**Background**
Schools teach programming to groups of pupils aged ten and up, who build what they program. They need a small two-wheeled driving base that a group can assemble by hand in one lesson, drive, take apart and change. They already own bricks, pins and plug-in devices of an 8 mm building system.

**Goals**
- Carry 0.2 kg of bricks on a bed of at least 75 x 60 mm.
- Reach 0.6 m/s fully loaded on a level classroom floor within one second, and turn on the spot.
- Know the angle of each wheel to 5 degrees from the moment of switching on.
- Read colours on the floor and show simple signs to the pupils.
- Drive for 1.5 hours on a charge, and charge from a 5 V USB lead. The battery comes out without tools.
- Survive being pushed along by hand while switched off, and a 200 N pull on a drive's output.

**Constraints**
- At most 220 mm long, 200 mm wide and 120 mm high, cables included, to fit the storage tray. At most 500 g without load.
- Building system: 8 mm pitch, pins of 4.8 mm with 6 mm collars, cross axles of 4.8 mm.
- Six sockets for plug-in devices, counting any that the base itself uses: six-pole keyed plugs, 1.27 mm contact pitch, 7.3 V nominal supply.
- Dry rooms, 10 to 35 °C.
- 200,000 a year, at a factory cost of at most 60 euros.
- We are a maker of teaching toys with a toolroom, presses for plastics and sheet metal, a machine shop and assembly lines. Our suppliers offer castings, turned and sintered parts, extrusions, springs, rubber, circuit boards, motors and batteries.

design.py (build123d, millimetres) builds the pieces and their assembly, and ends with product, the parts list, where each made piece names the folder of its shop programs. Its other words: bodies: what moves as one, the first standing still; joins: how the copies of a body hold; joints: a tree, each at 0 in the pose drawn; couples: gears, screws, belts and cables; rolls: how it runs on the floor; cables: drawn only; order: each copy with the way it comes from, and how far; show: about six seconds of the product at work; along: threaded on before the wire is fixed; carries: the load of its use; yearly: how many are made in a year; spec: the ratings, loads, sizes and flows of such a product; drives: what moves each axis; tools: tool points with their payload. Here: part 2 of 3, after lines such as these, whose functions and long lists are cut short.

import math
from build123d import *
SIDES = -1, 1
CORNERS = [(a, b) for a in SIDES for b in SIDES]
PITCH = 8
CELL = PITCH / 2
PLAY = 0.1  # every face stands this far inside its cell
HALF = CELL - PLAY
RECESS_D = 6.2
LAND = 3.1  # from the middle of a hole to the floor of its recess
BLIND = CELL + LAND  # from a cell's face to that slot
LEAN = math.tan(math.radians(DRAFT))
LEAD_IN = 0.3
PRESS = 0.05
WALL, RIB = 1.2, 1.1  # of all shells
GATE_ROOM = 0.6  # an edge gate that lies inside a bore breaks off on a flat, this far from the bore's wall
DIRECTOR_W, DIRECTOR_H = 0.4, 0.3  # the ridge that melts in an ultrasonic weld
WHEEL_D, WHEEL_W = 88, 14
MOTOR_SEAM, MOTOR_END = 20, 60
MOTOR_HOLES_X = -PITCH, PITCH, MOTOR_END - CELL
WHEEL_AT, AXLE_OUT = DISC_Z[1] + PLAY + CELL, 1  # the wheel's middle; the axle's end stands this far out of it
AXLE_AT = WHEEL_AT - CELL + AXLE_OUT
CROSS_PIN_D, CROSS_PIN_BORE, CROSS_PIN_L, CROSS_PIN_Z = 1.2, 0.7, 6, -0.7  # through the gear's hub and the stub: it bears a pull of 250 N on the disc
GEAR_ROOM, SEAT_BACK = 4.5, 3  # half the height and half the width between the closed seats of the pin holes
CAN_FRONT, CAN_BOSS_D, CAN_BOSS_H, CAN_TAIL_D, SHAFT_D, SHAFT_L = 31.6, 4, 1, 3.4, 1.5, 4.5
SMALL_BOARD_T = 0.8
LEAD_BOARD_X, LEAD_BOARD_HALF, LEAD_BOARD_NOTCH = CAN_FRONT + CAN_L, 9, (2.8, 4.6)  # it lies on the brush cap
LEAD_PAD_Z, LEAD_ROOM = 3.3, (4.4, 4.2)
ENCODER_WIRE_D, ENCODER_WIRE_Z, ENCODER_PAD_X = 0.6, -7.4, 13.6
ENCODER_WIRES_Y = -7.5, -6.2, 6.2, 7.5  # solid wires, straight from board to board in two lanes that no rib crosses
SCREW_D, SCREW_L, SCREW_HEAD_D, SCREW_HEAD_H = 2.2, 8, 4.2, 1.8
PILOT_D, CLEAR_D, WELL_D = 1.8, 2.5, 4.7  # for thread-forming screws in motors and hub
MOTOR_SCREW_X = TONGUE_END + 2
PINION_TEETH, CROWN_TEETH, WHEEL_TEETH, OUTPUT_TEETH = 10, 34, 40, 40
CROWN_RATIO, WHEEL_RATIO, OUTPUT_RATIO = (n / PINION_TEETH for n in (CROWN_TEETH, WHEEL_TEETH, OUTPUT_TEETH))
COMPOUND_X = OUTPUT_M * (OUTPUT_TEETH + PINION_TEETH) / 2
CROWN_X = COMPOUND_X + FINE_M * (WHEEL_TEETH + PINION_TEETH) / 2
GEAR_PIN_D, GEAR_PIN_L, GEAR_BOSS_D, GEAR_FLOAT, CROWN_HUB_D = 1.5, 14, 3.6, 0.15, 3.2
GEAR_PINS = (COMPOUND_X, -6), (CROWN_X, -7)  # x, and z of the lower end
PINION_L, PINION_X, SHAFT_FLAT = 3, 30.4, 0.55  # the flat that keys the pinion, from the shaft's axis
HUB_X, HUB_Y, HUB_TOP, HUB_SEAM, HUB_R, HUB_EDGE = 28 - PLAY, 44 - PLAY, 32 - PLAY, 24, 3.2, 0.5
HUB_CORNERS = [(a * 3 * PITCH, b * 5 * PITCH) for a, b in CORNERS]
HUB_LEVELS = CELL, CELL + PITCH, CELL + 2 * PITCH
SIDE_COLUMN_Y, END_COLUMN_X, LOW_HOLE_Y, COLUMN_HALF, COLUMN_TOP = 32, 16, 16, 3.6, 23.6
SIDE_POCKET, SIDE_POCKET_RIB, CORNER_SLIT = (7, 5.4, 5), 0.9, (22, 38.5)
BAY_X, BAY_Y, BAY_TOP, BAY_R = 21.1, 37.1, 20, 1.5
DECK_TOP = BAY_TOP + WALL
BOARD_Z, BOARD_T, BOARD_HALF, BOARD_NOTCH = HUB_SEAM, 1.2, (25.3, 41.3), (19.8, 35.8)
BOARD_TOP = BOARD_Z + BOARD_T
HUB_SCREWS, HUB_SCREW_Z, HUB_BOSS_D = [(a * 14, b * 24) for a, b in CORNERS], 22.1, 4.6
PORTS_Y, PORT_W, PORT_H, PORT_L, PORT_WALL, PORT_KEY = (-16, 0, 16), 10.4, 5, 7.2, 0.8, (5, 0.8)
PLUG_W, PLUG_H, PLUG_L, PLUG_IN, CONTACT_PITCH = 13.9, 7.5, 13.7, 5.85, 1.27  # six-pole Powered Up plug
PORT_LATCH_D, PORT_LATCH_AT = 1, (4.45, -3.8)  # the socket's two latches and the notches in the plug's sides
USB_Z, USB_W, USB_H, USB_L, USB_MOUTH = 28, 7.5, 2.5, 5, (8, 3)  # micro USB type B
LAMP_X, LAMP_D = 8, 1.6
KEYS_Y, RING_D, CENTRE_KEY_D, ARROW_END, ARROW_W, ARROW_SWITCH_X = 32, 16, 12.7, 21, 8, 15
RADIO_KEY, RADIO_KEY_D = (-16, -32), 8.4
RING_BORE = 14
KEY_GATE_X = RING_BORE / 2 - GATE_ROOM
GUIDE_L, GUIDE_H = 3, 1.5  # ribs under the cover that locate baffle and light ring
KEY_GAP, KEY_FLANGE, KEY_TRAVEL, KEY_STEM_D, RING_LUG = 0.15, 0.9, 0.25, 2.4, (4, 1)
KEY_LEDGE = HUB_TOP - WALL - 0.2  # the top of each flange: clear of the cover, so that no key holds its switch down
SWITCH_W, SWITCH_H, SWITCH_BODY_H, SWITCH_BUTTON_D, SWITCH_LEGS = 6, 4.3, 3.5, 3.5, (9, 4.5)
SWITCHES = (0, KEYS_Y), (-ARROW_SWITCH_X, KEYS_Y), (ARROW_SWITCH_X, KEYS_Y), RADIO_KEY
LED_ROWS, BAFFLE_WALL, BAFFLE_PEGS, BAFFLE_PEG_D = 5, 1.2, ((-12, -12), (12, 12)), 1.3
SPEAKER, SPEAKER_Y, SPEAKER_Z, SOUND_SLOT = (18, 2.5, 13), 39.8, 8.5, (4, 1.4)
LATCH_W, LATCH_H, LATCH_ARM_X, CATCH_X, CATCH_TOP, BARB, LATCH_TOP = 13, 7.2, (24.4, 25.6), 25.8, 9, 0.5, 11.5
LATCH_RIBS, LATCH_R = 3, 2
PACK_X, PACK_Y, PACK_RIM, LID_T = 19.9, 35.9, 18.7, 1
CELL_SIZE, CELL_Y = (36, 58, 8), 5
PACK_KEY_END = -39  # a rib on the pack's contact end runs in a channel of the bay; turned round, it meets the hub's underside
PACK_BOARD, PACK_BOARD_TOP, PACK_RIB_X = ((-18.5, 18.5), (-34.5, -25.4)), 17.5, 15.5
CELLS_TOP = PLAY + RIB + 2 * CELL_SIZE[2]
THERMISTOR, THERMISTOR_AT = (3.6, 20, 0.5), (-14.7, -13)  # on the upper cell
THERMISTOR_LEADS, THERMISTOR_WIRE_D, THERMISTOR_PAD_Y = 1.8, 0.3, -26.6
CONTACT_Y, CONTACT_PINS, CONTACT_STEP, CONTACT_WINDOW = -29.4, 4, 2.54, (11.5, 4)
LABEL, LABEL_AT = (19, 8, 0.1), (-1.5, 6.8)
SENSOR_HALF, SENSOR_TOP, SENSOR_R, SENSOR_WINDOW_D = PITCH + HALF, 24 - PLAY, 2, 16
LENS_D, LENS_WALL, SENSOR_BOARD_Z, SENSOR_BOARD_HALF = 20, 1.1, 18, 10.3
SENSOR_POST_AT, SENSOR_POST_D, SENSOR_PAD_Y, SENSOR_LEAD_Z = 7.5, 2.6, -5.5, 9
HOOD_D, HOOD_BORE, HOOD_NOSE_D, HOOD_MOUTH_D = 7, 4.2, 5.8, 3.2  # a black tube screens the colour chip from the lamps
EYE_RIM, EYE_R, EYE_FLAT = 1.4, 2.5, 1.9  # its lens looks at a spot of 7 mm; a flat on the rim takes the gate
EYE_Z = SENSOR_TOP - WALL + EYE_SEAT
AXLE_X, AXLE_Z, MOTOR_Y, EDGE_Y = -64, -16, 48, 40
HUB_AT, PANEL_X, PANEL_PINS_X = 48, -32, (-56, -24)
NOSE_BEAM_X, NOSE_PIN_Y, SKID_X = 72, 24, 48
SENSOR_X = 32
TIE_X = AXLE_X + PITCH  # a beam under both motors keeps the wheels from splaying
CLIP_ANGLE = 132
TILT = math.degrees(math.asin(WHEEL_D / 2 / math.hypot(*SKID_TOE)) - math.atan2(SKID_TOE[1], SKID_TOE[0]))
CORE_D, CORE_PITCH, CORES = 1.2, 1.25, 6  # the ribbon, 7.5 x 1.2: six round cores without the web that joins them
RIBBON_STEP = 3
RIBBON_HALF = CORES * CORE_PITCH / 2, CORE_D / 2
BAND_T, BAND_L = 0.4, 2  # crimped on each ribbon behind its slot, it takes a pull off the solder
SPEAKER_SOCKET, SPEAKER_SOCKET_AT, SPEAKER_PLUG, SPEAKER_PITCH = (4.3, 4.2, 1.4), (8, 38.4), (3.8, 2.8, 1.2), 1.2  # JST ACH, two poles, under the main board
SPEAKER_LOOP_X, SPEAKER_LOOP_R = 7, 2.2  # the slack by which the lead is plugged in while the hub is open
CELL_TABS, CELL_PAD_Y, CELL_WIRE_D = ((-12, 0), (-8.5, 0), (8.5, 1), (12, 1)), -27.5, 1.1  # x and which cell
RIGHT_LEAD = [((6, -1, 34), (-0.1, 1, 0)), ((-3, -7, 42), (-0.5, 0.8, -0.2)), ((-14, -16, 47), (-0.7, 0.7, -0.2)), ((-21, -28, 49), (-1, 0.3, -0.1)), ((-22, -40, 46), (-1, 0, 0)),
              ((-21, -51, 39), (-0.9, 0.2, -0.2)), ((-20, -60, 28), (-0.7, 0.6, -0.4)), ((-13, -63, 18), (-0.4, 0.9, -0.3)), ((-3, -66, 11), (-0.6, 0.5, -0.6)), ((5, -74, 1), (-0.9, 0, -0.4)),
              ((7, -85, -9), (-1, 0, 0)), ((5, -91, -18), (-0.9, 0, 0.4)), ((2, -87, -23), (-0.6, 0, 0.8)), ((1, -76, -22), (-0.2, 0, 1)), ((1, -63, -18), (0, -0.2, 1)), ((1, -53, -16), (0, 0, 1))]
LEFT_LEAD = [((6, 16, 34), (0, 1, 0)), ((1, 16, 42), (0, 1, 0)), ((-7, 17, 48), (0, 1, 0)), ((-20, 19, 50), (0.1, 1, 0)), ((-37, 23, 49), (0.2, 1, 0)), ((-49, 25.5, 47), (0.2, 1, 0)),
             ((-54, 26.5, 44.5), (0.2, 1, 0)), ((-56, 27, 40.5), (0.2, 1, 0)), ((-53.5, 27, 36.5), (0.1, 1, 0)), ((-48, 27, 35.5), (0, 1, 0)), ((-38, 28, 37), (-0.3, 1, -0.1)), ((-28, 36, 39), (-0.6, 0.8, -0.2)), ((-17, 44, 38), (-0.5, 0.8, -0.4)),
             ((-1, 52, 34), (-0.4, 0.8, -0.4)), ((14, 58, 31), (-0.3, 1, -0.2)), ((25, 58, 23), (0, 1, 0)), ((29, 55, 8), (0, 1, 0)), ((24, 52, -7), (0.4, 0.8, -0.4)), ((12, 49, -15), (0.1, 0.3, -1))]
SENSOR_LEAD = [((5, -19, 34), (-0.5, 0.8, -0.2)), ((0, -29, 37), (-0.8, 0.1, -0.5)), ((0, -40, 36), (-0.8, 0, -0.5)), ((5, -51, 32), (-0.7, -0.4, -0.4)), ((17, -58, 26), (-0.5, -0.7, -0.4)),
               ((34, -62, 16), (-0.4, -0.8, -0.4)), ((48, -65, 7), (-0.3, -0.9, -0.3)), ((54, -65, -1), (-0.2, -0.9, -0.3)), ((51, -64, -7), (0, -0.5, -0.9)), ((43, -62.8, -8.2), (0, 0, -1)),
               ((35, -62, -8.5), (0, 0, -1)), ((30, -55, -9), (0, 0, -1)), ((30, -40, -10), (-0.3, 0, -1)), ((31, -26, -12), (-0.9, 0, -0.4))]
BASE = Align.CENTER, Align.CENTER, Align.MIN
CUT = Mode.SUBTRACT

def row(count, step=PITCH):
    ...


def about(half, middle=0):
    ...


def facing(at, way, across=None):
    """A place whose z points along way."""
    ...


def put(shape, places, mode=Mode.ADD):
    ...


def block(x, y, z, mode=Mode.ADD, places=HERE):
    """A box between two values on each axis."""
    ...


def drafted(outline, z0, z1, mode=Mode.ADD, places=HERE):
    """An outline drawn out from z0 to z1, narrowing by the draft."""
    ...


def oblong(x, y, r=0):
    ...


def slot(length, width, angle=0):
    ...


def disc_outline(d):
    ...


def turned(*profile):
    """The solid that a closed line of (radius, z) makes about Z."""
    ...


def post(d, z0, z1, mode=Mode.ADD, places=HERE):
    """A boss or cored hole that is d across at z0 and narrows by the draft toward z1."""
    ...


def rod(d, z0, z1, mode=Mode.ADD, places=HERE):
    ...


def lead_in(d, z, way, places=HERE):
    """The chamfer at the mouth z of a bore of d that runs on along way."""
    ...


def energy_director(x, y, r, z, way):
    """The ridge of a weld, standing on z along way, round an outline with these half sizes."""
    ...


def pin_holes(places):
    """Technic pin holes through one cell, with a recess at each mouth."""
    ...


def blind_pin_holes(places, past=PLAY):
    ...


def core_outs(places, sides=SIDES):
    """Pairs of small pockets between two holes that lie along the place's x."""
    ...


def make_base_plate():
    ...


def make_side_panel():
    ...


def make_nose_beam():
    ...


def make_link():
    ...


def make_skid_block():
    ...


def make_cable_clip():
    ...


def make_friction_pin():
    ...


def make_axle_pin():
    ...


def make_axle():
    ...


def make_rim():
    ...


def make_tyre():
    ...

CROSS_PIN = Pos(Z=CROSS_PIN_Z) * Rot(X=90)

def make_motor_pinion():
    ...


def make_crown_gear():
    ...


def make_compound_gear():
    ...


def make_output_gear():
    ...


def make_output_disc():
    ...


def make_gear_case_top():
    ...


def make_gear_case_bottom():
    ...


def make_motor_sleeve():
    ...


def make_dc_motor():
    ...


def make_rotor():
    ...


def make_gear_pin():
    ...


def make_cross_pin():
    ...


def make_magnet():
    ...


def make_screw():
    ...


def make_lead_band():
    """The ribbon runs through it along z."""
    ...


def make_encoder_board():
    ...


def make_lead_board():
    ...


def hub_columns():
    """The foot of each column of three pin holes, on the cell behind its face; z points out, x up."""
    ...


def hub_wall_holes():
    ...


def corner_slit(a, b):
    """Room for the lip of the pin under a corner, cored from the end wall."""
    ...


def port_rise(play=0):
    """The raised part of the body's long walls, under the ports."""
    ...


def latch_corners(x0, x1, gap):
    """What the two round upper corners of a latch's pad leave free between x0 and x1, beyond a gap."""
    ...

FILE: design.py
def make_hub_body():
    x_in, y_in, floor, low = HUB_X - WALL, HUB_Y - WALL, PLAY + WALL, CELL + COLUMN_HALF
    x_lip, y_lip, notch = HUB_X + PLAY - BLIND, HUB_Y + PLAY - BLIND, LATCH_W / 2 + 2 * PLAY
    x_root, y_root, spread = x_in + LEAD_IN, y_in + LEAD_IN, RIB + LEAN * WALL
    with BuildPart() as body:
        extrude(Pos(Z=PLAY) * oblong(about(HUB_X), about(HUB_Y), HUB_R), HUB_SEAM - PLAY)
        drafted(oblong(about(x_in), about(y_in), HUB_R - WALL), HUB_SEAM, floor, CUT)
        add(port_rise())
        block((x_in, HUB_X), about(PORT_KEY[0] / 2 - PLAY), (BOARD_TOP, BOARD_TOP + PORT_KEY[1] - PLAY), places=[Pos(Y=y) * turn for y in PORTS_Y for turn in PolarLocations(0, 2)])
        drafted(oblong(about(BAY_X + spread), about(BAY_Y + spread), BAY_R + spread), floor, DECK_TOP)
        drafted(oblong(about(RIB + spread), (PACK_KEY_END - 2 * PLAY - spread, -BAY_Y)), floor, DECK_TOP)
        # seats of the pin holes, with a tab on each column that locates the cover
        for a, b in CORNERS:
            side, end = about(COLUMN_HALF + LEAN * COLUMN_TOP, b * SIDE_COLUMN_Y), about(COLUMN_HALF + LEAN * COLUMN_TOP, a * END_COLUMN_X)
            drafted(oblong((a * (x_lip - LEAN * COLUMN_TOP), a * x_root), side), floor, COLUMN_TOP)
            drafted(oblong(end, (b * (y_lip - LEAN * COLUMN_TOP), b * y_root)), floor, COLUMN_TOP)
            drafted(oblong((a * BAY_X, a * x_root), (b * (LOW_HOLE_Y - COLUMN_HALF), b * SIDE_COLUMN_Y)), floor, low)
            drafted(oblong((a * END_COLUMN_X, a * x_root), (b * SIDE_COLUMN_Y, b * y_root), HUB_R - WALL), floor, BLIND)
            block((a * (x_in - PLAY - RIB), a * (x_in - PLAY)), about(LAND, b * SIDE_COLUMN_Y), (COLUMN_TOP, BOARD_TOP))
            block(about(LAND, a * END_COLUMN_X), (b * (y_in - PLAY - RIB), b * (y_in - PLAY)), (COLUMN_TOP, BOARD_TOP))
        # the latches' pockets: side walls, and the bar that each barb catches on
        for a in SIDES:
            for b in SIDES:
                drafted(oblong((a * BAY_X, a * x_root), (b * (notch - LEAD_IN), b * (notch + RIB))), floor, CATCH_TOP)
            block((a * CATCH_X, a * x_root), about(notch), (LATCH_H, CATCH_TOP))
            drafted(oblong((a * PACK_X, a * (HUB_X + 1)), about(notch + LEAN * LATCH_H)), 0, LATCH_H + 2 * PLAY, CUT)
            add(latch_corners(a * (x_in + 2 * PLAY), a * HUB_X, 2 * PLAY))
        # the speaker's guides, and its sound slots, which run out under the end wall
        half, front, (foot, head) = SPEAKER[0] / 2, SPEAKER_Y + SPEAKER[1] / 2, about(SPEAKER[2] / 2, SPEAKER_Z)
        for a in SIDES:
            drafted(oblong((a * (half - PLAY), a * (half + RIB + LEAD_IN)), (BAY_Y + RIB / 2, y_root)), floor, head)
            drafted(oblong((a * (half - WALL), a * (half + RIB)), (BAY_Y + RIB / 2, y_root)), floor, foot)
            drafted(oblong((a * (half - WALL + PLAY), a * (half + RIB - PLAY)), (front - PLAY, y_root)), foot, head)
        block(about(SOUND_SLOT[0] / 2), (front - SOUND_SLOT[1], HUB_Y), (0, floor), CUT, [(x, 0) for x in row(3, SOUND_SLOT[0] + WALL)])
        # battery bay, with the channel for the pack's key, and the windows for the contacts and for the lips of the top pins
        drafted(oblong(about(BAY_X), about(BAY_Y), BAY_R), PLAY, BAY_TOP, CUT)
        drafted(oblong(about(RIB), (PACK_KEY_END - 2 * PLAY, 0)), PLAY, BAY_TOP, CUT)
        block(about(CONTACT_WINDOW[0] / 2), about(CONTACT_WINDOW[1] / 2, CONTACT_Y), (BAY_TOP, DECK_TOP), CUT)
        block((BAY_TOP - PLAY, DECK_TOP + PLAY), about(RECESS_D / 2), (-LAND - RIB, -LAND), CUT, hub_columns())
        post(WELL_D + 2 * RIB, DECK_TOP, BOARD_Z, places=HUB_SCREWS)
        rod(WELL_D, BAY_TOP, HUB_SCREW_Z, CUT, HUB_SCREWS)
        rod(CLEAR_D, HUB_SCREW_Z, BOARD_Z, CUT, HUB_SCREWS)
        # pin holes in the four walls and under the four corners
        blind_pin_holes(hub_wall_holes(), LEAD_IN)
        core_outs([column * Pos(X=z + CELL) for column in hub_columns() for z in HUB_LEVELS[:2]], (1,))
        between = [facing((a * HUB_X, b * (LOW_HOLE_Y + PITCH), CELL), (a, 0, 0), (0, 1, 0)) for a, b in CORNERS]
        for s in SIDES:
            drafted(oblong((s * SIDE_POCKET_RIB / 2, s * SIDE_POCKET[0] / 2), about(SIDE_POCKET[1] / 2 - PLAY)), 0, -SIDE_POCKET[2], CUT, between)
        blind_pin_holes([facing((*at, CELL), (0, 0, -1)) for at in HUB_CORNERS])
        add([corner_slit(a, b) for a, b in CORNERS], mode=CUT)
    return body.part


def arrow_outline(grow):
    """The right-hand arrow key, seen from above about the centre key."""
    with BuildSketch() as outline:
        SlotOverall(2 * (ARROW_END + grow), ARROW_W + 2 * grow)
        split(bisect_by=Plane.YZ)
        Circle(RING_D / 2 + KEY_GAP, mode=CUT)
    return outline.sketch


def make_hub_cover():
    x_in, y_in, ceiling = HUB_X - WALL, HUB_Y - WALL, HUB_TOP - WALL
    with BuildPart() as cover:
        drafted(oblong(about(HUB_X), about(HUB_Y), HUB_R), HUB_SEAM, HUB_TOP)
        fillet(cover.faces().sort_by(Axis.Z)[-1].edges(), HUB_EDGE)
        drafted(oblong(about(x_in), about(y_in), HUB_R - WALL), HUB_SEAM, ceiling, CUT)
        for x, y in HUB_CORNERS:
            seat = [(v - math.copysign(COLUMN_HALF, v), math.copysign(wall + LEAD_IN, v)) for v, wall in ((x, x_in), (y, y_in))]
            drafted(oblong(*seat, HUB_R - WALL), ceiling, HUB_TOP + PLAY - BLIND)
        blind_pin_holes([(*at, HUB_TOP - HALF) for at in HUB_CORNERS])
        post(HUB_BOSS_D, ceiling, BOARD_TOP, places=HUB_SCREWS)
        post(PILOT_D, BOARD_TOP, ceiling, CUT, HUB_SCREWS)
        add(port_rise(2 * PLAY), mode=CUT)
        drafted(oblong((x_in - 1, HUB_X + 1), about(PORT_W / 2 + 2 * PLAY)), HUB_SEAM, BOARD_TOP + PORT_H + PLAY, CUT, [Pos(Y=y) * turn for y in PORTS_Y for turn in PolarLocations(0, 2)])
        with BuildSketch(Plane.XZ.offset(HUB_Y)):
            with Locations((0, USB_Z)):
                RectangleRounded(*USB_MOUTH, 1)
            with Locations((LAMP_X, USB_Z)):
                Circle(LAMP_D / 2)
        extrude(amount=-2 * WALL, mode=CUT)
        # the keys' openings, with a lead-in on the inside
        for outline, at in ((slot(2 * (ARROW_END + KEY_GAP), ARROW_W + 2 * KEY_GAP), (0, KEYS_Y)), (disc_outline(RING_D + 2 * KEY_GAP), (0, KEYS_Y)), (disc_outline(RADIO_KEY_D + 2 * KEY_GAP), RADIO_KEY)):
            with BuildPart(mode=Mode.PRIVATE) as opening:
                extrude(outline, WALL)
                extrude(offset(outline, LEAD_IN, mode=Mode.PRIVATE), LEAD_IN, taper=45)
            put(opening.part, [(*at, ceiling)], CUT)
        # guides: two on each side of the baffle, and one on each side of a lug of the light ring
        baffle, lug = (LED_ROWS * PITCH + BAFFLE_WALL) / 2 + PLAY, RING_LUG[0] / 2 + KEY_GAP
        for s in SIDES:
            drafted(oblong((baffle, baffle + RIB), about(GUIDE_L / 2, s * PITCH)), ceiling, ceiling - GUIDE_H, places=PolarLocations(0, 4))
            drafted(oblong((s * lug, s * (lug + RIB)), about(RING_LUG[1] / 2, KEYS_Y - RING_D / 2 - RING_LUG[1])), ceiling, ceiling - GUIDE_H)
    return cover.part


def round_key(d, flange_d):
    """A key that stands on its switch, with a flange that keeps it in."""
    under = KEY_LEDGE - KEY_FLANGE
    with BuildPart() as key:
        rod(d, under, HUB_TOP)
        chamfer(key.edges().sort_by(Axis.Z)[-1], LEAD_IN / 2)
        rod(flange_d, under, KEY_LEDGE)
        rod(d - 2 * RIB, under, HUB_TOP - WALL, CUT)
        rod(KEY_STEM_D, BOARD_TOP + SWITCH_H, HUB_TOP - WALL)
    return key.part


def make_centre_key():
    with BuildPart() as key:
        add(round_key(CENTRE_KEY_D, RING_BORE - 2 * KEY_GAP))
        block((KEY_GATE_X, RING_D / 2), about(RING_D / 2), (BOARD_TOP, KEY_LEDGE), CUT)  # the flat that takes the gate
    return key.part


def make_radio_key():
    return round_key(RADIO_KEY_D, RADIO_KEY_D + 2 * KEY_FLANGE)


def make_arrow_key():
    with BuildPart() as key:
        extrude(Pos(Z=KEY_LEDGE) * arrow_outline(0), HUB_TOP - KEY_LEDGE, dir=(0, 0, 1))
        chamfer(key.faces().sort_by(Axis.Z)[-1].edges(), LEAD_IN / 2)
        extrude(Pos(Z=KEY_LEDGE) * arrow_outline(KEY_FLANGE), KEY_FLANGE, dir=(0, 0, -1))
        rod(KEY_STEM_D, BOARD_TOP + SWITCH_H, KEY_LEDGE, places=[(ARROW_SWITCH_X, 0)])
    return key.part


def make_light_ring():
    ledge, r = HUB_TOP - WALL, RING_D / 2
    foot, lean = r + LEAN * (HUB_TOP - BOARD_TOP) / 2, LEAN * (ledge - BOARD_TOP)
    with BuildPart() as ring:
        add(turned((foot, BOARD_TOP), (2 * r - foot, HUB_TOP), (CENTRE_KEY_D / 2 + KEY_GAP, HUB_TOP), (CENTRE_KEY_D / 2 + KEY_GAP, ledge), (RING_BORE / 2 - lean, ledge), (RING_BORE / 2, BOARD_TOP)))
        chamfer(ring.faces().sort_by(Axis.Z)[-1].outer_wire().edges(), LEAD_IN / 2)
        lead_in(CENTRE_KEY_D + 2 * KEY_GAP - LEAD_IN, ledge, 1)
        drafted(oblong(about(RING_LUG[0] / 2), (r - 0.5, r + RING_LUG[1])), BOARD_TOP, ledge, places=PolarLocations(0, 2))
    return ring.part


def make_light_baffle():
    half, top = (LED_ROWS * PITCH + BAFFLE_WALL) / 2, HUB_TOP - WALL
    cell = about((PITCH - BAFFLE_WALL) / 2)
    with BuildPart() as baffle:
        drafted(oblong(about(half), about(half), BAFFLE_WALL), top, BOARD_TOP)
        drafted(oblong(cell, cell, BAFFLE_WALL), BOARD_TOP, top, CUT, GridLocations(PITCH, PITCH, LED_ROWS, LED_ROWS))
        rod(BAFFLE_PEG_D, BOARD_Z, BOARD_TOP, places=BAFFLE_PEGS)
        chamfer(baffle.edges().group_by(Axis.Z)[0], LEAD_IN)
    return baffle.part


def make_main_board():
    with BuildPart() as board:
        with BuildSketch() as outline:
            Rectangle(2 * BOARD_HALF[0], 2 * BOARD_HALF[1])
            with GridLocations(2 * (BOARD_NOTCH[0] + CELL), 2 * (BOARD_NOTCH[1] + CELL), 2, 2):
                RectangleRounded(PITCH, PITCH, 1, mode=CUT)
            with Locations(*HUB_SCREWS):
                Circle(CLEAR_D / 2, mode=CUT)
            with Locations(*BAFFLE_PEGS):
                Circle(BAFFLE_PEG_D / 2 + PLAY, mode=CUT)
        extrude(amount=BOARD_T)
    return board.part


def port_outline(inset):
    """The keyed outline of a port, or of its mouth and of the plug's nose further in."""
    with BuildSketch() as outline:
        add(oblong(about(PORT_W / 2 - inset), (inset, PORT_H - inset), max(0.6 - inset, 0)))
        add(oblong(about(PORT_KEY[0] / 2 + inset), (0, PORT_KEY[1] + inset)), mode=CUT)
    return outline.sketch


def port_latches():
    return [facing((s * PORT_LATCH_AT[0], 0, PORT_LATCH_AT[1]), (0, 1, 0)) for s in SIDES]


def make_port():
    """Its mouth lies on z = 0 and looks along +z."""
    with BuildPart() as port:
        extrude(port_outline(0), PORT_L, dir=(0, 0, -1))
        extrude(port_outline(PORT_WALL), PLUG_IN, dir=(0, 0, -1), mode=CUT)
        shelf = PORT_KEY[1] + PORT_WALL
        rod(PORT_LATCH_D, PORT_WALL, PORT_H - PORT_WALL, places=port_latches())
        block(about(CONTACT_PITCH / 5), (shelf, shelf + PLAY), (-PLUG_IN, -1), places=[(x, 0) for x in row(CORES, CONTACT_PITCH)])
    return port.part


def make_plug():
    with BuildPart() as plug:
        extrude(oblong(about(PLUG_W / 2), about(PLUG_H / 2, PORT_H / 2), 0.6), PLUG_L - PLUG_IN, dir=(0, 0, 1))
        chamfer(plug.faces().sort_by(Axis.Z)[-1].edges(), LEAD_IN)
        extrude(port_outline(PORT_WALL + PLAY), PLUG_IN, dir=(0, 0, -1))
        rod(PORT_LATCH_D + 2 * PLAY, 0, PORT_H, CUT, port_latches())
        for z in row(3, 2):  # grip grooves
            block(about(LEAD_IN), about(PLUG_H, PORT_H / 2), about(LEAD_IN, z + (PLUG_L - PLUG_IN) / 2), CUT, [(s * PLUG_W / 2, 0) for s in SIDES])
    return plug.part


def make_usb_socket():
    """Its mouth lies on z = 0 and looks along +z; its foot stands on y = 0."""
    high = USB_Z - BOARD_TOP
    with BuildPart() as socket:
        extrude(oblong(about(USB_W / 2), about(USB_H / 2, high), 0.8), USB_L, dir=(0, 0, -1))
        block(about(USB_W / 2 - 0.8), (0, high), (-USB_L, -WALL - LEAD_IN))
        extrude(oblong(about(USB_W / 2 - LEAD_IN), about(USB_H / 2 - LEAD_IN, high), 0.5), 3.5, dir=(0, 0, -1), mode=CUT)
        block(about(2.5), about(LEAD_IN, high + LEAD_IN), (-USB_L, -0.8))  # the tongue
    return socket.part


def make_switch():
    with BuildPart() as switch:
        block(about(SWITCH_W / 2), about(SWITCH_W / 2), (0, SWITCH_BODY_H))
        block(about(SWITCH_LEGS[0] / 2), about(0.35), (0, LEAD_IN), places=[(0, s * SWITCH_LEGS[1] / 2) for s in SIDES])
        rod(SWITCH_BUTTON_D + 2 * PLAY, SWITCH_BODY_H - 1 - KEY_TRAVEL, SWITCH_BODY_H, CUT)
    return switch.part


def make_switch_button():
    with BuildPart() as button:
        rod(SWITCH_BUTTON_D, SWITCH_BODY_H - 1, SWITCH_H)
        chamfer(button.edges().sort_by(Axis.Z)[-1], LEAD_IN / 2)
    return button.part


def make_speaker():
    """It sounds toward +y."""
    with BuildPart() as speaker:
        Box(*SPEAKER)
        block(about(SPEAKER[0] / 2 - 1.5), about(LEAD_IN, SPEAKER[1] / 2), about(SPEAKER[2] / 2 - 1.5), CUT)
    return speaker.part


def speaker_catches(mode):
    """The two beads on the plug's sides, which click into its socket."""
    places = [facing((0, s * SPEAKER_PLUG[1] / 2, SPEAKER_SOCKET[2] - SPEAKER_PLUG[2] / 2), (1, 0, 0)) for s in SIDES]
    rod(SPEAKER_PLUG[2] / 2, *about(SPEAKER_PITCH / 2), mode, places)


def make_speaker_socket():
    """Its foot stands on z = 0; the plug is pressed in from above, and its wires leave along +x."""
    with BuildPart() as socket:
        Box(*SPEAKER_SOCKET, align=BASE)
        block((SPEAKER_SOCKET[0] / 2 - SPEAKER_PLUG[0], SPEAKER_SOCKET[0]), about(SPEAKER_PLUG[1] / 2), (SPEAKER_SOCKET[2] - SPEAKER_PLUG[2], SPEAKER_SOCKET[2]), CUT)
        speaker_catches(CUT)
    return socket.part


def make_speaker_plug():
    """In its socket's coordinates."""
    with BuildPart() as plug:
        block((SPEAKER_SOCKET[0] / 2 - SPEAKER_PLUG[0], SPEAKER_SOCKET[0] / 2), about(SPEAKER_PLUG[1] / 2), (SPEAKER_SOCKET[2] - SPEAKER_PLUG[2], SPEAKER_SOCKET[2]))
        speaker_catches(Mode.ADD)
    return plug.part


def make_battery_contacts():
    with BuildPart() as contacts:
        block(about(CONTACT_PINS * CONTACT_STEP / 2), about(CONTACT_STEP / 2), (DECK_TOP, BOARD_Z))
        rod(1, PACK_BOARD_TOP, DECK_TOP, places=[(x, 0) for x in row(CONTACT_PINS, CONTACT_STEP)])
    return contacts.part


def make_label():
    with BuildPart() as label:
        extrude(oblong(about(LABEL[0] / 2), about(LABEL[1] / 2), 0.8), LABEL[2])
    return label.part


# ================================================================ battery pack, in the hub's coordinates
def make_battery_tray():
    floor, lean = PLAY + RIB, LEAN * PACK_RIM
    inner, outer = LATCH_ARM_X
    pad, hook = HUB_X - WALL, CATCH_TOP + PLAY / 2
    with BuildPart() as tray:
        extrude(Pos(Z=PLAY) * oblong(about(BAY_X - 2 * PLAY), about(BAY_Y - 2 * PLAY), BAY_R), RIB)
        drafted(oblong(about(PACK_X), about(PACK_Y), BAY_R), floor, PACK_RIM)
        drafted(oblong(about(PACK_X - lean - 1), about(PACK_Y - lean - 1), BAY_R - 1), PACK_RIM, floor, CUT)
        seat, fence = PACK_BOARD_TOP - SMALL_BOARD_T, PACK_BOARD[1][1] + PLAY
        for s in SIDES:  # ribs under the protection board, each with a fence for it
            drafted(oblong(about(RIB / 2 + lean, s * PACK_RIB_X), (RIB / 2 - PACK_Y, fence + RIB + lean)), floor, seat)
            block(about(RIB / 2, s * PACK_RIB_X), (fence, fence + RIB), (seat, PACK_BOARD_TOP - LEAD_IN))
        with BuildPart(mode=Mode.PRIVATE) as key:
            drafted(oblong(about(RIB - 2 * PLAY), (PACK_KEY_END, RIB / 2 - PACK_Y)), floor, PACK_RIM)
            chamfer(key.edges().group_by(Axis.Z)[-1].sort_by(Axis.Y)[0], WALL)
            block(about(RIB - 2 * PLAY), (PACK_KEY_END, RIB / 2 - PACK_Y), (PLAY, floor))
        add(key.part)
        # each latch: a wing, a springy arm with its barb, and the ribbed pad that a finger presses
        with BuildPart(mode=Mode.PRIVATE) as latch:
            with BuildSketch(Plane.XZ):
                Polygon((PACK_X, PLAY), (outer - PLAY, PLAY), (outer, LATCH_H - WALL), (pad, LATCH_H - WALL), (pad + PLAY, 1), (HUB_X, 1), (HUB_X, LATCH_H), (outer, LATCH_H), (outer, hook),
                        (CATCH_X + BARB, hook), (CATCH_X + BARB, hook + 0.5), (outer - LEAD_IN, LATCH_TOP), (inner, LATCH_TOP), (inner - LEAN * LATCH_TOP, floor), (PACK_X, floor), align=None)
            extrude(amount=LATCH_W / 2, both=True)
            add(latch_corners(outer, HUB_X, 0), mode=CUT)
            block(about(2 * PLAY, HUB_X), about(LATCH_W / 2 - 1.5), about(LEAD_IN), CUT, [(0, 0, z + (LATCH_H + 1) / 2) for z in row(LATCH_RIBS, 1.5)])
        put(latch.part, PolarLocations(0, 2))
    return tray.part


def make_battery_lid():
    x, y = (v - LEAN * PACK_RIM for v in (PACK_X, PACK_Y))
    window = [about(CONTACT_WINDOW[0] / 2), about(CONTACT_WINDOW[1] / 2, CONTACT_Y)]
    with BuildPart() as lid:
        extrude(Pos(Z=PACK_RIM) * oblong(about(x), about(y), BAY_R), LID_T)
        with BuildSketch(Plane.XY.offset(PACK_RIM)):  # the lip that locates it
            RectangleRounded(2 * (x - 1 - PLAY), 2 * (y - 1 - PLAY), BAY_R - 1)
            Rectangle(2 * (x - 1 - PLAY - RIB), 2 * (y - 1 - PLAY - RIB), mode=CUT)
        extrude(amount=-SMALL_BOARD_T)
        energy_director(x - 0.5, y - 0.5, BAY_R - 0.5, PACK_RIM, -1)
        block(*[(low - RIB, high + RIB) for low, high in window], (PACK_BOARD_TOP, PACK_RIM))  # a collar holds the board down and shuts the pack round its contacts
        block(*window, (PACK_BOARD_TOP, BAY_TOP), CUT)
    return lid.part


def make_cell():
    with BuildPart() as cell:
        Box(*CELL_SIZE, align=BASE)
        fillet(cell.edges().filter_by(Axis.Y), 1.5)
    return cell.part


def make_thermistor():
    with BuildPart() as film:
        Box(*THERMISTOR, align=BASE)
    return film.part


def make_protection_board():
    with BuildPart() as board:
        extrude(oblong(*PACK_BOARD), SMALL_BOARD_T)
    return board.part

# ================================================================ colour sensor: z from the face that is pinned to the plate toward the lens
def make_sensor_back():
    inner = SENSOR_HALF - WALL - PLAY
    posts = [(a * SENSOR_POST_AT, b * SENSOR_POST_AT) for a, b in CORNERS]
    with BuildPart() as back:
        drafted(oblong(about(SENSOR_HALF), about(SENSOR_HALF), SENSOR_R), PITCH, PLAY)
        extrude(Pos(Z=PITCH) * oblong(about(inner), about(inner), SENSOR_R - WALL), WALL)  # spigot
        block(about(CELL + LEAD_IN), (-SENSOR_HALF, 0), (PITCH, PITCH + WALL), CUT, PolarLocations(0, 4))
        block(about(inner - RIB), about(inner - RIB), (PITCH, PITCH + WALL), CUT)
        post(SENSOR_POST_D, PITCH, SENSOR_BOARD_Z, places=posts)
        drafted(oblong(about(LAND), about(LAND), RIB), PLAY, PITCH - WALL, CUT, [(0, 0), *posts])
        pin_holes([Pos(Z=CELL) * place for place in PolarLocations(PITCH, 4)])
    return back.part


def make_sensor_shell():
    with BuildPart() as shell:
        drafted(oblong(about(SENSOR_HALF), about(SENSOR_HALF), SENSOR_R), PITCH, SENSOR_TOP)
        fillet(shell.faces().sort_by(Axis.Z)[-1].edges(), HUB_EDGE)
        drafted(oblong(about(SENSOR_HALF - WALL), about(SENSOR_HALF - WALL), SENSOR_R - WALL), PITCH, SENSOR_TOP - WALL, CUT)
        Hole(SENSOR_WINDOW_D / 2)
        energy_director(SENSOR_HALF - WALL / 2, SENSOR_HALF - WALL / 2, SENSOR_R - WALL / 2, PITCH, -1)
        block(about(RIBBON_HALF[0] + PLAY), (-SENSOR_HALF, 0), (PITCH - DIRECTOR_H, SENSOR_LEAD_Z + RIBBON_HALF[1] + PLAY), CUT)  # the lead's notch
    return shell.part


def make_sensor_lens():
    """The clear ring that the lamps shine through."""
    foot, ledge, r = SENSOR_BOARD_Z + SMALL_BOARD_T, SENSOR_TOP - WALL, LENS_D / 2
    window, hole, lean = SENSOR_WINDOW_D / 2 - PLAY, (HOOD_NOSE_D + PLAY) / 2, LEAN * CELL
    with BuildPart() as lens:
        add(turned((r, foot), (r - lean, ledge), (window, ledge), (window, SENSOR_TOP), (hole, SENSOR_TOP), (hole, ledge), (window - LENS_WALL, ledge), (window - LENS_WALL, ledge - LENS_WALL),
                   (r - LENS_WALL - lean, ledge - LENS_WALL), (r - LENS_WALL, foot)))
    return lens.part


def make_sensor_hood():
    """It stands on the board round the colour chip, and reaches through the clear ring to the sensor's face."""
    foot, ledge = SENSOR_BOARD_Z + SMALL_BOARD_T, SENSOR_TOP - WALL
    seat, bore, mouth = (HOOD_BORE - PRESS) / 2, EYE_FLAT + GATE_ROOM, HOOD_MOUTH_D / 2
    with BuildPart() as hood:
        post(HOOD_D, foot, ledge)
        rod(HOOD_NOSE_D, ledge, SENSOR_TOP)
        chamfer(hood.edges().sort_by(Axis.Z)[-1], LEAD_IN)
        add(turned((0, foot), (bore + LEAN * CELL, foot), (bore, ledge - LEAD_IN), (seat, ledge), (seat, EYE_Z), (mouth, EYE_Z), (mouth, SENSOR_TOP), (0, SENSOR_TOP)), mode=CUT)
    return hood.part


def make_sensor_eye():
    """A plano-convex lens; its flat face lies on z = 0, behind the hood's mouth."""
    r, clear = HOOD_BORE / 2, HOOD_MOUTH_D / 2
    sag = EYE_R - math.sqrt(EYE_R ** 2 - clear ** 2)
    with BuildPart() as eye:
        with BuildSketch(Plane.XZ):
            with BuildLine():
                Polyline((0, -EYE_RIM - sag), (0, 0), (r, 0), (r, -EYE_RIM), (clear, -EYE_RIM))
                RadiusArc((clear, -EYE_RIM), (0, -EYE_RIM - sag), EYE_R)
            make_face()
        revolve(axis=Axis.Z)
        block((EYE_FLAT, r), about(r), (-EYE_RIM, 0), CUT)
    return eye.part


def make_sensor_board():
    with BuildPart() as board:
        extrude(oblong(about(SENSOR_BOARD_HALF), about(SENSOR_BOARD_HALF)), SMALL_BOARD_T)
    return board.part


# ================================================================ where things stand
CHASSIS = Pos(Z=WHEEL_D / 2) * Rot(Y=TILT) * Pos(-AXLE_X, 0, -AXLE_Z)  # it slopes down until the skids meet the floor
HUB = CHASSIS * Pos(HUB_AT, 0, CELL)
SENSOR = CHASSIS * Pos(SENSOR_X, 0, -CELL) * Rot(Y=180)
MOTORS = [CHASSIS * Pos(AXLE_X, s * MOTOR_Y, AXLE_Z) * Rot(X=-90 * s) for s in SIDES]  # right, left
HANDS = "right", "left"
LINK = CHASSIS * Pos(SKID_X, -EDGE_Y - PITCH, AXLE_Z) * Rot(X=90)
SPEAKER_PORT = HUB * Pos(*SPEAKER_SOCKET_AT, BOARD_Z) * Rot(Y=180)
CLIPS = LINK * Rot(Z=CLIP_ANGLE)
PORTS = [HUB * facing((s * HUB_X, y, BOARD_TOP), (s, 0, 0), (0, s, 0)) for s in SIDES for y in PORTS_Y]
TOP_PINS = [(x, s * EDGE_Y) for s in SIDES for x in PANEL_PINS_X] + [(HUB_AT + x, y) for x, y in HUB_CORNERS]
MOTOR_PINS = [(AXLE_X + x, s * EDGE_Y) for s in SIDES for x in MOTOR_HOLES_X[::2]]
LOW_PINS = [(SKID_X + b * PITCH, a * EDGE_Y) for a, b in CORNERS]
LOW_PINS += [(NOSE_BEAM_X, s * NOSE_PIN_Y) for s in SIDES] + [(SENSOR_X, s * PITCH) for s in SIDES]


def train(side):
    """Places of a motor's output, compound gear, crown gear and rotor, turned so that their teeth mesh and the wheel's spokes stand upright."""
    motor, gap = MOTORS[side > 0], 180 / PINION_TEETH
    output = -side * TILT
    compound = gap - OUTPUT_RATIO * output
    crown = gap - WHEEL_RATIO * compound
    rotor = Pos(X=CAN_FRONT) * Rot(Y=-90) * Rot(Z=gap - CROWN_RATIO * crown)
    return motor * Rot(Z=output), motor * Pos(X=COMPOUND_X) * Rot(Z=compound), motor * Pos(X=CROWN_X) * Rot(Z=crown), motor * rotor


OUTPUTS, COMPOUNDS, CROWNS, ROTORS = zip(*map(train, SIDES))


def spot(place, *at):
    return [round(v, 3) for v in (place * Pos(*at)).position]


def way(place, *along):
    return [round(v, 5) for v in ((place * Pos(*along)).position - place.position).normalized()]


def wire(d, finish, place, *stations):
    """A wire through (point, direction) pairs."""
    return {"d": d, "finish": finish, "through": [["chassis", spot(place, *at), way(place, *along)] for at, along in stations]}


def ribbon(stations, first, last):
    """The six cores of a lead, side by side along (point, way across the ribbon) pairs on the chassis; first and last: its direction at the ends."""
    points, widths = zip(*stations)
    run = [0]
    for a, b in zip(points, points[1:]):
        run.append(run[-1] + math.dist(a, b))
    middle = Edge.make_spline([Vector(p) for p in points], [Vector(first), Vector(last)], parameters=run, scale=False)
    edge = Edge.make_spline([Vector(p) + Vector(w).normalized() for p, w in stations], [Vector(first), Vector(last)], parameters=run, scale=False)
    steps = round(run[-1] / RIBBON_STEP)

    def at(t, offset):
        line = middle.geom_adaptor()
        point, along = Vector(line.Value(t)), Vector(line.DN(t, 1)).normalized()
        across = Vector(edge.geom_adaptor().Value(t)) - point
        return point + (across - along * across.dot(along)).normalized() * offset

    marks = [run[-1] * k / steps for k in range(steps + 1)]
    return [wire(CORE_D, "#f2efe6 plastic", CHASSIS, *[(at(t, offset), at(min(t + PLAY, run[-1]), offset) - at(max(t - PLAY, 0), offset)) for t in marks]) for offset in row(CORES, CORE_PITCH)]


def leads():
    """The three ribbons, each from its plug to the board of its motor or of the sensor."""
    plug = [[((HUB_AT - HUB_X - PLUG_L + PLUG_IN - back, y, CELL + BOARD_TOP + PORT_H / 2), (0, 1, 0)) for back in (0, 1.5)] for y in PORTS_Y]
    motor = [[((AXLE_X + x, s * (MOTOR_Y + z), AXLE_Z), (0, 0, -s)) for x, z in ((MOTOR_END + 0.5, 0), (MOTOR_END - 1.5, 0), (MOTOR_END - 3.5, 0), (LEAD_BOARD_X + SMALL_BOARD_T, LEAD_PAD_Z))] for s in SIDES]
    sensor = [((SENSOR_X, y, -CELL - z), (-1, 0, 0)) for y, z in ((-SENSOR_HALF - 2, SENSOR_LEAD_Z), (WALL - SENSOR_HALF, SENSOR_LEAD_Z), (WALL + BAND_L - SENSOR_HALF, SENSOR_LEAD_Z), (SENSOR_PAD_Y - 0.5, SENSOR_LEAD_Z + 2.5), (SENSOR_PAD_Y, SENSOR_BOARD_Z))]
    return [*ribbon(plug[1] + RIGHT_LEAD + motor[0], (-1, 0, 0), (-1, -0.6, 0)), *ribbon(plug[2] + LEFT_LEAD + motor[1], (-1, 0, 0), (-1, 0.6, 0)), *ribbon(plug[0] + SENSOR_LEAD + sensor, (-1, 0, 0), (0, 0, -1))]


def inner_wires():
    """Encoder to lead board in each motor; speaker to its plug; cells and thermistor to their protection board."""
    ahead, behind, up, down, wires = (-1, 0, 0), (1, 0, 0), (0, 0, 1), (0, 0, -1), []
    for motor in MOTORS:
        for y, colour in zip(ENCODER_WIRES_Y, ("black", "red", "yellow", "green")):
            run = LEAD_BOARD_X, ENCODER_PAD_X - ENCODER_WIRE_Z - GEAR_ROOM
            wires.append(wire(ENCODER_WIRE_D, f"{colour} plastic", motor, *[((x, y, ENCODER_WIRE_Z), ahead) for x in run], ((ENCODER_PAD_X, y, -GEAR_ROOM), up)))
    r, mouth, high = SPEAKER_LOOP_R, SPEAKER_SOCKET_AT[0] - SPEAKER_SOCKET[0] / 2, BOARD_Z - SPEAKER_SOCKET[2] + SPEAKER_PLUG[2] / 2
    for aside, colour in zip(row(2, SPEAKER_PITCH), ("red", "black")):
        x, y, low = SPEAKER_LOOP_X, SPEAKER_Y + aside, high - 2 * r
        wires.append(wire(ENCODER_WIRE_D, f"{colour} plastic", HUB, ((mouth, SPEAKER_SOCKET_AT[1] + aside, high), ahead), ((-x, y, high), ahead), ((-x - r, y, high - r), down),
                          ((-x, y, low), behind), ((x - r, y, low), behind), ((x, y, low - r), down), ((x, y, SPEAKER_Z + SPEAKER[2] / 2), down)))
    end = CELL_Y - CELL_SIZE[1] / 2
    for (x, level), colour in zip(CELL_TABS, ("black", "red", "black", "red")):  # they stand up through the board, and are soldered from above
        z = PLAY + RIB + (level + 0.5) * CELL_SIZE[2]
        rise = sorted({round(z + end - CELL_PAD_Y, 1), round(PACK_BOARD_TOP - SMALL_BOARD_T, 1)})
        wires.append(wire(CELL_WIRE_D, f"{colour} plastic", HUB, ((x, end, z), (0, -1, 0)), *[((x, CELL_PAD_Y, height), up) for height in rise]))
    for x in about(THERMISTOR_LEADS / 2, THERMISTOR_AT[0]):
        ends = (THERMISTOR_AT[1] - THERMISTOR[1] / 2, CELLS_TOP + THERMISTOR[2] / 2), (THERMISTOR_PAD_Y, PACK_BOARD_TOP + THERMISTOR_WIRE_D / 2)
        wires.append(wire(THERMISTOR_WIRE_D, "yellow plastic", HUB, *[((x, y, z), (0, -1, 0)) for y, z in ends]))
    return wires


if __name__ == "__main__":
    pin, screw, clip, port, plug, switch, button = make_friction_pin(), make_screw(), make_cable_clip(), make_port(), make_plug(), make_switch(), make_switch_button()
    panel, skid, axle, rim, tyre, arrow, cell = make_side_panel(), make_skid_block(), make_axle(), make_rim(), make_tyre(), make_arrow_key(), make_cell()
    top, bottom, sleeve, can, rotor, gear_pin, magnet = make_gear_case_top(), make_gear_case_bottom(), make_motor_sleeve(), make_dc_motor(), make_rotor(), make_gear_pin(), make_magnet()
    pinion, crown, compound, output, disc = make_motor_pinion(), make_crown_gear(), make_compound_gear(), make_output_gear(), make_output_disc()
    encoder, lead_board = make_encoder_board(), make_lead_board()
    band, cross_pin, long_beam = make_lead_band(), make_cross_pin(), make_nose_beam()
    assembly = Compound(children=[
        CHASSIS * make_base_plate(),  # Base plate-1
        *[CHASSIS * Pos(PANEL_X, s * EDGE_Y, 2 * PITCH) * Rot(X=90) * panel for s in SIDES],  # Side panel
        CHASSIS * Pos(NOSE_BEAM_X, 0, -PITCH) * Rot(Z=90) * long_beam,  # Nose beam-1
        CHASSIS * Pos(TIE_X, 0, AXLE_Z - 2 * PITCH) * Rot(Z=90) * long_beam,  # Tie beam-1
        *[CHASSIS * Pos(SKID_X, s * EDGE_Y, AXLE_Z) * Rot(X=90) * skid for s in SIDES],  # Skid block
        LINK * Rot(Z=90) * make_link(),  # Link-1
        CLIPS * Pos(Z=CELL) * Rot(X=180) * make_axle_pin(),  # Axle pin-1
        CLIPS * Pos(Z=PITCH) * Rot(X=180) * clip,  # Inner cable clip-1
        CLIPS * Pos(Z=2 * PITCH) * Rot(X=180) * clip,  # Outer cable clip-1
        *[CHASSIS * Pos(x, y, CELL) * pin for x, y in TOP_PINS],  # Friction pin
        *[CHASSIS * Pos(x, y, -CELL) * Rot(Z=90) * pin for x, y in MOTOR_PINS],  # Friction pin
        *[CHASSIS * Pos(x, y, -CELL) * pin for x, y in LOW_PINS],  # Friction pin
        *[LINK * Pos(0, s * PITCH, -CELL) * pin for s in SIDES],  # Friction pin
        *[CHASSIS * Pos(TIE_X, s * EDGE_Y, AXLE_Z - PITCH - CELL) * Rot(Z=90) * pin for s in SIDES],  # Friction pin
        *[place * Pos(Z=AXLE_AT) * axle for place in OUTPUTS],  # Axle
        *[place * Pos(Z=WHEEL_AT) * rim for place in OUTPUTS],  # Rim
        *[place * Pos(Z=WHEEL_AT) * tyre for place in OUTPUTS],  # Tyre
        *[motor * top for motor in MOTORS],  # Gear case top
        *[motor * bottom for motor in MOTORS],  # Gear case bottom
        *[motor * sleeve for motor in MOTORS],  # Motor sleeve
        *[motor * facing((MOTOR_SCREW_X, 0, s * PITCH), (1, 0, 0)) * screw for motor in MOTORS for s in SIDES],  # Motor screw
        *[motor * Pos(X=CAN_FRONT) * Rot(Y=-90) * can for motor in MOTORS],  # DC motor
        *[place * rotor for place in ROTORS],  # Rotor
        *[place * Pos(Z=CAN_FRONT - PINION_X) * pinion for place in ROTORS],  # Motor pinion
        *[place * crown for place in CROWNS],  # Crown gear
        *[place * compound for place in COMPOUNDS],  # Compound gear
        *[place * output for place in OUTPUTS],  # Output gear
        *[place * disc for place in OUTPUTS],  # Output disc
        *[place * CROSS_PIN * Pos(Z=-CROSS_PIN_L / 2) * cross_pin for place in OUTPUTS],  # Cross pin
        *[place * magnet for place in OUTPUTS],  # Encoder magnet
        *[motor * Pos(x, 0, z) * gear_pin for motor in MOTORS for x, z in GEAR_PINS],  # Gear pin
        *[motor * Pos(Z=-GEAR_ROOM) * encoder for motor in MOTORS],  # Encoder board
        *[motor * facing((LEAD_BOARD_X, 0, 0), (1, 0, 0), (0, 1, 0)) * lead_board for motor in MOTORS],  # Lead board
        *[motor * facing((MOTOR_END - PLAY - WALL, 0, 0), (-1, 0, 0), (0, 1, 0)) * band for motor in MOTORS],  # Lead band
        SENSOR * facing((0, WALL + PLAY / 2 - SENSOR_HALF, SENSOR_LEAD_Z), (0, 1, 0), (1, 0, 0)) * band,  # Lead band-3
        HUB * make_hub_body(),  # Hub body-1
        HUB * make_hub_cover(),  # Hub cover-1
        *[HUB * Pos(x, y, HUB_SCREW_Z) * Rot(X=180) * screw for x, y in HUB_SCREWS],  # Hub screw
        HUB * Pos(Z=BOARD_Z) * make_main_board(),  # Main board-1
        *[place * port for place in PORTS],  # Port
        *[place * plug for place in PORTS[:3]],  # Plug
        HUB * Pos(0, WALL + 2 * PLAY - HUB_Y, BOARD_TOP) * Rot(X=90) * make_usb_socket(),  # USB socket-1
        *[HUB * Pos(x, y, BOARD_TOP) * switch for x, y in SWITCHES],  # Switch
        *[HUB * Pos(x, y, BOARD_TOP) * button for x, y in SWITCHES],  # Switch button
        HUB * Pos(Y=KEYS_Y) * make_centre_key(),  # Centre key-1
        *[HUB * Pos(Y=KEYS_Y) * Rot(Z=turn) * arrow for turn in (180, 0)],  # Arrow key
        HUB * Pos(*RADIO_KEY) * make_radio_key(),  # Radio key-1
        HUB * Pos(Y=KEYS_Y) * make_light_ring(),  # Light ring-1
        HUB * make_light_baffle(),  # Light baffle-1
        HUB * Pos(0, SPEAKER_Y, SPEAKER_Z) * make_speaker(),  # Speaker-1
        SPEAKER_PORT * make_speaker_socket(),  # Speaker socket-1
        SPEAKER_PORT * make_speaker_plug(),  # Speaker plug-1
        HUB * Pos(Y=CONTACT_Y) * make_battery_contacts(),  # Battery contacts-1
        HUB * Pos(LABEL_AT[0], -HUB_Y, LABEL_AT[1]) * Rot(X=90) * make_label(),  # Label-1
        HUB * make_battery_tray(),  # Battery tray-1
        HUB * make_battery_lid(),  # Battery lid-1
        *[HUB * Pos(0, CELL_Y, PLAY + RIB + k * CELL_SIZE[2]) * cell for k in range(2)],  # Cell
        HUB * Pos(*THERMISTOR_AT, CELLS_TOP) * make_thermistor(),  # Thermistor-1
        HUB * Pos(Z=PACK_BOARD_TOP - SMALL_BOARD_T) * make_protection_board(),  # Protection board-1
        SENSOR * make_sensor_back(),  # Sensor back-1
        SENSOR * make_sensor_shell(),  # Sensor shell-1
        SENSOR * make_sensor_lens(),  # Sensor lens-1
        SENSOR * make_sensor_hood(),  # Sensor hood-1
        SENSOR * Pos(Z=EYE_Z) * make_sensor_eye(),  # Sensor eye-1
        SENSOR * Pos(Z=SENSOR_BOARD_Z) * make_sensor_board(),  # Sensor board-1
    ])


# ================================================================ the product
YELLOW, AZURE, MAGENTA, BLACK, WHITE = "#f7c312 plastic", "#45b8d8 plastic", "#a8244f plastic", "#1d1d20 plastic", "#f5f4f2 plastic"
ACETAL = "acetal (POM)"
DC_MOTOR = "small brushed DC motor 030 with a D-cut shaft, 7.2 V, 10000 rpm, 7 ohm, 5 mN m at 0.8 A"
SWITCH = "tactile switch 6 x 6 x 4.3, surface mount, 1.6 N"
KEYS = {"centre key": "Centre key-1", "left key": "Arrow key-1", "right key": "Arrow key-2", "radio key": "Radio key-1"}
PINNED = [  # what each friction pin joins, in the order of the copies
    *[("Base plate-1", f"Side panel-{n}") for n in (1, 1, 2, 2)], *[("Base plate-1", "Hub body-1")] * 4,
    *[("Base plate-1", f"{part}-{n}") for n in (1, 2) for part in ("Gear case bottom", "Motor sleeve")], *[("Base plate-1", f"Skid block-{n}") for n in (1, 1, 2, 2)],
    *[("Base plate-1", "Nose beam-1")] * 2, *[("Base plate-1", "Sensor back-1")] * 2, *[("Skid block-1", "Link-1")] * 2,
    *[("Tie beam-1", f"Gear case bottom-{n}") for n in (1, 2)]]


def made(name, material, finish, **more):
    return {name: {"folder": name.lower().replace(" ", "_"), "material": material, "finish": finish, **more}}


def copies(name, first, last):
    return [f"{name}-{n}" for n in range(first, last + 1)]


def step(what, place=None, along=None, travel=20):
    what = [what] if isinstance(what, str) else what
    return {"put": what, "from": way(place, *along), "travel": travel} if place else {"put": what}


UP, DOWN, AHEAD, BEHIND, LEFT, RIGHT = (0, 0, 1), (0, 0, -1), (1, 0, 0), (-1, 0, 0), (0, 1, 0), (0, -1, 0)


def motor_steps(n):
    """The motor is filled upside down, in the top half of its gear case; ribbon and encoder wires are soldered while it lies open."""
    motor = MOTORS[n - 1]
    return [
        {"group": f"wheel {n}", "steps": [step(f"Rim-{n}"), {"put": [f"Tyre-{n}"], "in_place": "poured"}]},
        {"group": f"rotor {n}", "steps": [step([f"DC motor-{n}", f"Rotor-{n}"]), step(f"Motor pinion-{n}", motor, BEHIND), step(f"Lead board-{n}", motor, AHEAD)]},
        {"group": f"motor {n}", "steps": [
            step(f"Gear case top-{n}"), step(copies("Gear pin", 2 * n - 1, 2 * n), motor, DOWN), step(f"Output gear-{n}", motor, DOWN, 30), step(f"Output disc-{n}", motor, UP, 25),
            step(f"Cross pin-{n}", OUTPUTS[n - 1], LEFT), step(f"Compound gear-{n}", motor, DOWN), step(f"Encoder magnet-{n}", motor, DOWN), step(f"@rotor {n}", motor, DOWN), step(f"Crown gear-{n}", motor, DOWN),
            step(f"Encoder board-{n}", motor, DOWN), step(f"Gear case bottom-{n}", motor, DOWN), step(f"Lead band-{n}", motor, AHEAD), step(f"Motor sleeve-{n}", motor, AHEAD, 40),
            step(copies("Motor screw", 2 * n - 1, 2 * n), motor, AHEAD)]}]


product = {
    "name": "Two-wheeled classroom driving base",
    "yearly": 200000,
    "pieces": {
        **made("Base plate", "ABS", YELLOW), **made("Side panel", "ABS", BLACK), **made("Nose beam", "ABS", MAGENTA), **made("Skid block", "ABS", MAGENTA), **made("Link", "ABS", YELLOW),
        **made("Tie beam", "ABS", BLACK, folder="nose_beam"),
        **made("Friction pin", ACETAL, BLACK), **made("Axle pin", ACETAL, "#55595c plastic"), **made("Axle", ACETAL, "#d8261c plastic"),
        **made("Inner cable clip", ACETAL, "#c4246e plastic", folder="cable_clip"), **made("Outer cable clip", ACETAL, "#0a62c4 plastic", folder="cable_clip"),
        **made("Rim", "ABS", BLACK), **made("Tyre", "TPE", "#6cc3e0 plastic"),
        **made("Gear case top", "ABS", WHITE), **made("Gear case bottom", "ABS", WHITE), **made("Motor sleeve", "ABS", AZURE), **made("Output disc", ACETAL, AZURE),
        **made("Motor pinion", ACETAL, WHITE), **made("Crown gear", "PA6", "#e8dfc4 plastic"), **made("Compound gear", ACETAL, WHITE), **made("Output gear", "PA6-GF30", "#e8dfc4 plastic"),
        **made("Encoder board", "FR4", "green"), **made("Lead board", "FR4", "green"),
        "DC motor": {"bought": DC_MOTOR, "material": "steel", "finish": "zinc steel", "grams": 11},
        "Rotor": {"bought": DC_MOTOR, "material": "steel", "finish": "steel", "grams": 0.4},
        "Gear pin": {"bought": f"ISO2338 {GEAR_PIN_D}x{GEAR_PIN_L}"},
        "Cross pin": {"bought": "coiled spring pin ISO 8750 1.2 x 6, 1.35 free, 0.9 kN", "material": "spring steel", "finish": "blackened steel", "grams": 0.035},
        "Encoder magnet": {"bought": "ring magnet 13 x 7 x 1.5, magnetised across, neodymium", "material": "neodymium magnet", "finish": "nickel", "grams": 1.05},
        "Lead band": {"bought": "crimp band for flat cable 7.5 x 1.2, 2 wide, strain relief", "material": "steel", "finish": "zinc steel", "grams": 0.1},
        "Motor screw": {"bought": f"TAPPING {SCREW_D}x{SCREW_L}"}, "Hub screw": {"bought": f"TAPPING {SCREW_D}x{SCREW_L}"},
        **made("Hub body", "ABS", YELLOW), **made("Hub cover", "ABS", WHITE), **made("Centre key", "ABS", WHITE), **made("Arrow key", "ABS", WHITE), **made("Radio key", "ABS", WHITE),
        **made("Light ring", "PC", "#d9dcdf plastic"), **made("Light baffle", "ABS", BLACK), **made("Main board", "FR4", "green"),
        "Port": {"bought": "six-pole Powered Up board socket, 1.27 pitch, 1.5 A", "material": "pa6", "finish": "#77797c plastic", "grams": 0.4},
        "Plug": {"bought": "six-pole Powered Up plug, 1.5 A, on 250 mm of ribbon cable", "material": "pc", "finish": "#ddd8dc plastic", "grams": 5},
        "USB socket": {"bought": "micro USB type B board socket, raised, 5 V 1.8 A", "material": "steel", "finish": "steel", "grams": 0.3},
        "Switch": {"bought": SWITCH, "material": "pa6", "finish": "black plastic", "grams": 0.25},
        "Switch button": {"bought": SWITCH, "material": "pom", "finish": "grey plastic", "grams": 0.025},
        "Speaker": {"bought": "micro loudspeaker 18 x 13 x 2.5, 8 ohm, 0.7 W, with adhesive gasket and a 40 mm lead", "material": "steel", "finish": "blackened steel", "grams": 1.5},
        "Speaker socket": {"bought": "JST ACH board socket BM02B-ACHSS, two poles, keyed, 2 A", "material": "pa6", "finish": "white plastic", "grams": 0.03},
        "Speaker plug": {"bought": "JST ACH plug ACHR-02V-S, two poles, keyed, 2 A", "material": "pa6", "finish": "white plastic", "grams": 0.02},
        "Battery contacts": {"bought": "four-pole spring pin connector, 2.54 mm pitch, 5 A, 7.5 high free and 6.5 at work", "material": "brass", "finish": "gold", "grams": 0.4},
        "Label": {"bought": "blank self-adhesive label 19 x 8", "material": "paper", "finish": "white", "grams": 0.02},
        **made("Battery tray", "ABS", YELLOW), **made("Battery lid", "ABS", YELLOW), **made("Protection board", "FR4", "green"),
        "Cell": {"bought": "lithium polymer pouch cell 803658, 3.65 V, 2100 mAh", "material": "foil pouch, lithium polymer", "finish": "silver foil", "grams": 36},
        "Thermistor": {"bought": "film thermistor, NTC 10 k, B 3435, with two leads", "material": "polyimide film", "finish": "yellow plastic", "grams": 0.05},
        **made("Sensor back", "ABS", BLACK), **made("Sensor shell", "ABS", WHITE), **made("Sensor lens", "PC", "clear"), **made("Sensor board", "FR4", "green"),
        **made("Sensor hood", "ABS", BLACK), **made("Sensor eye", "PC", "clear"),
    },
    "bodies": {
        "chassis": [],
        **{f"{hand} {name}": [f"{piece}-{n}" for piece in pieces] for n, hand in enumerate(HANDS, 1) for name, pieces in (
            ("wheel", ("Output gear", "Output disc", "Cross pin", "Encoder magnet", "Axle", "Rim", "Tyre")), ("compound gear", ("Compound gear",)), ("crown gear", ("Crown gear",)), ("rotor", ("Rotor", "Motor pinion")))},
        **{name: [key, f"Switch button-{n}"] for n, (name, key) in enumerate(KEYS.items(), 1)},
    },
    "joins": [
        # each press on a cross also has its beads; the band only wedges in its pocket, and a pull bears on the pocket's floor
        *[[f"Friction pin-{n}", piece, "snap"] for n, pair in enumerate(PINNED, 1) for piece in pair],
        ["Axle pin-1", "Link-1", "snap"], ["Inner cable clip-1", "Axle pin-1", "press"], ["Outer cable clip-1", "Axle pin-1", "press"],
        *[[f"{a}-{n}", f"{b}-{n}", how] for n in (1, 2) for a, b, how in (
            ("Tyre", "Rim", "overmould"), ("Rim", "Axle", "press"), ("Axle", "Output disc", "press"), ("Output disc", "Output gear", "press"), ("Encoder magnet", "Output gear", "glue"),
            ("Cross pin", "Output disc", "press"), ("Motor pinion", "Rotor", "press"), ("Lead board", "DC motor", "solder"), ("Lead band", "Motor sleeve", "press"))],
        *[[pin, f"Gear case top-{n}", "press"] for n in (1, 2) for pin in copies("Gear pin", 2 * n - 1, 2 * n)],
        *[[part, "Main board-1", "solder"] for part in (*copies("Port", 1, 6), *copies("Switch", 1, 4), "USB socket-1", "Battery contacts-1", "Speaker socket-1")],
        *[[f"Plug-{n}", f"Port-{n}", "snap"] for n in (1, 2, 3)], ["Speaker plug-1", "Speaker socket-1", "snap"],
        ["Speaker-1", "Hub body-1", "glue"], ["Label-1", "Hub body-1", "glue"],
        # all welds are ultrasonic, and their ridges are drawn as moulded; cells and thermistor are stuck down with tape
        *[[f"Gear case bottom-{n}", f"Gear case top-{n}", "weld"] for n in (1, 2)],
        ["Battery tray-1", "Hub body-1", "snap"], ["Battery lid-1", "Battery tray-1", "weld"], ["Cell-1", "Battery tray-1", "glue"], ["Cell-2", "Cell-1", "glue"],
        ["Thermistor-1", "Cell-2", "glue"], ["Sensor shell-1", "Sensor back-1", "weld"], ["Sensor eye-1", "Sensor hood-1", "press"],
    ],
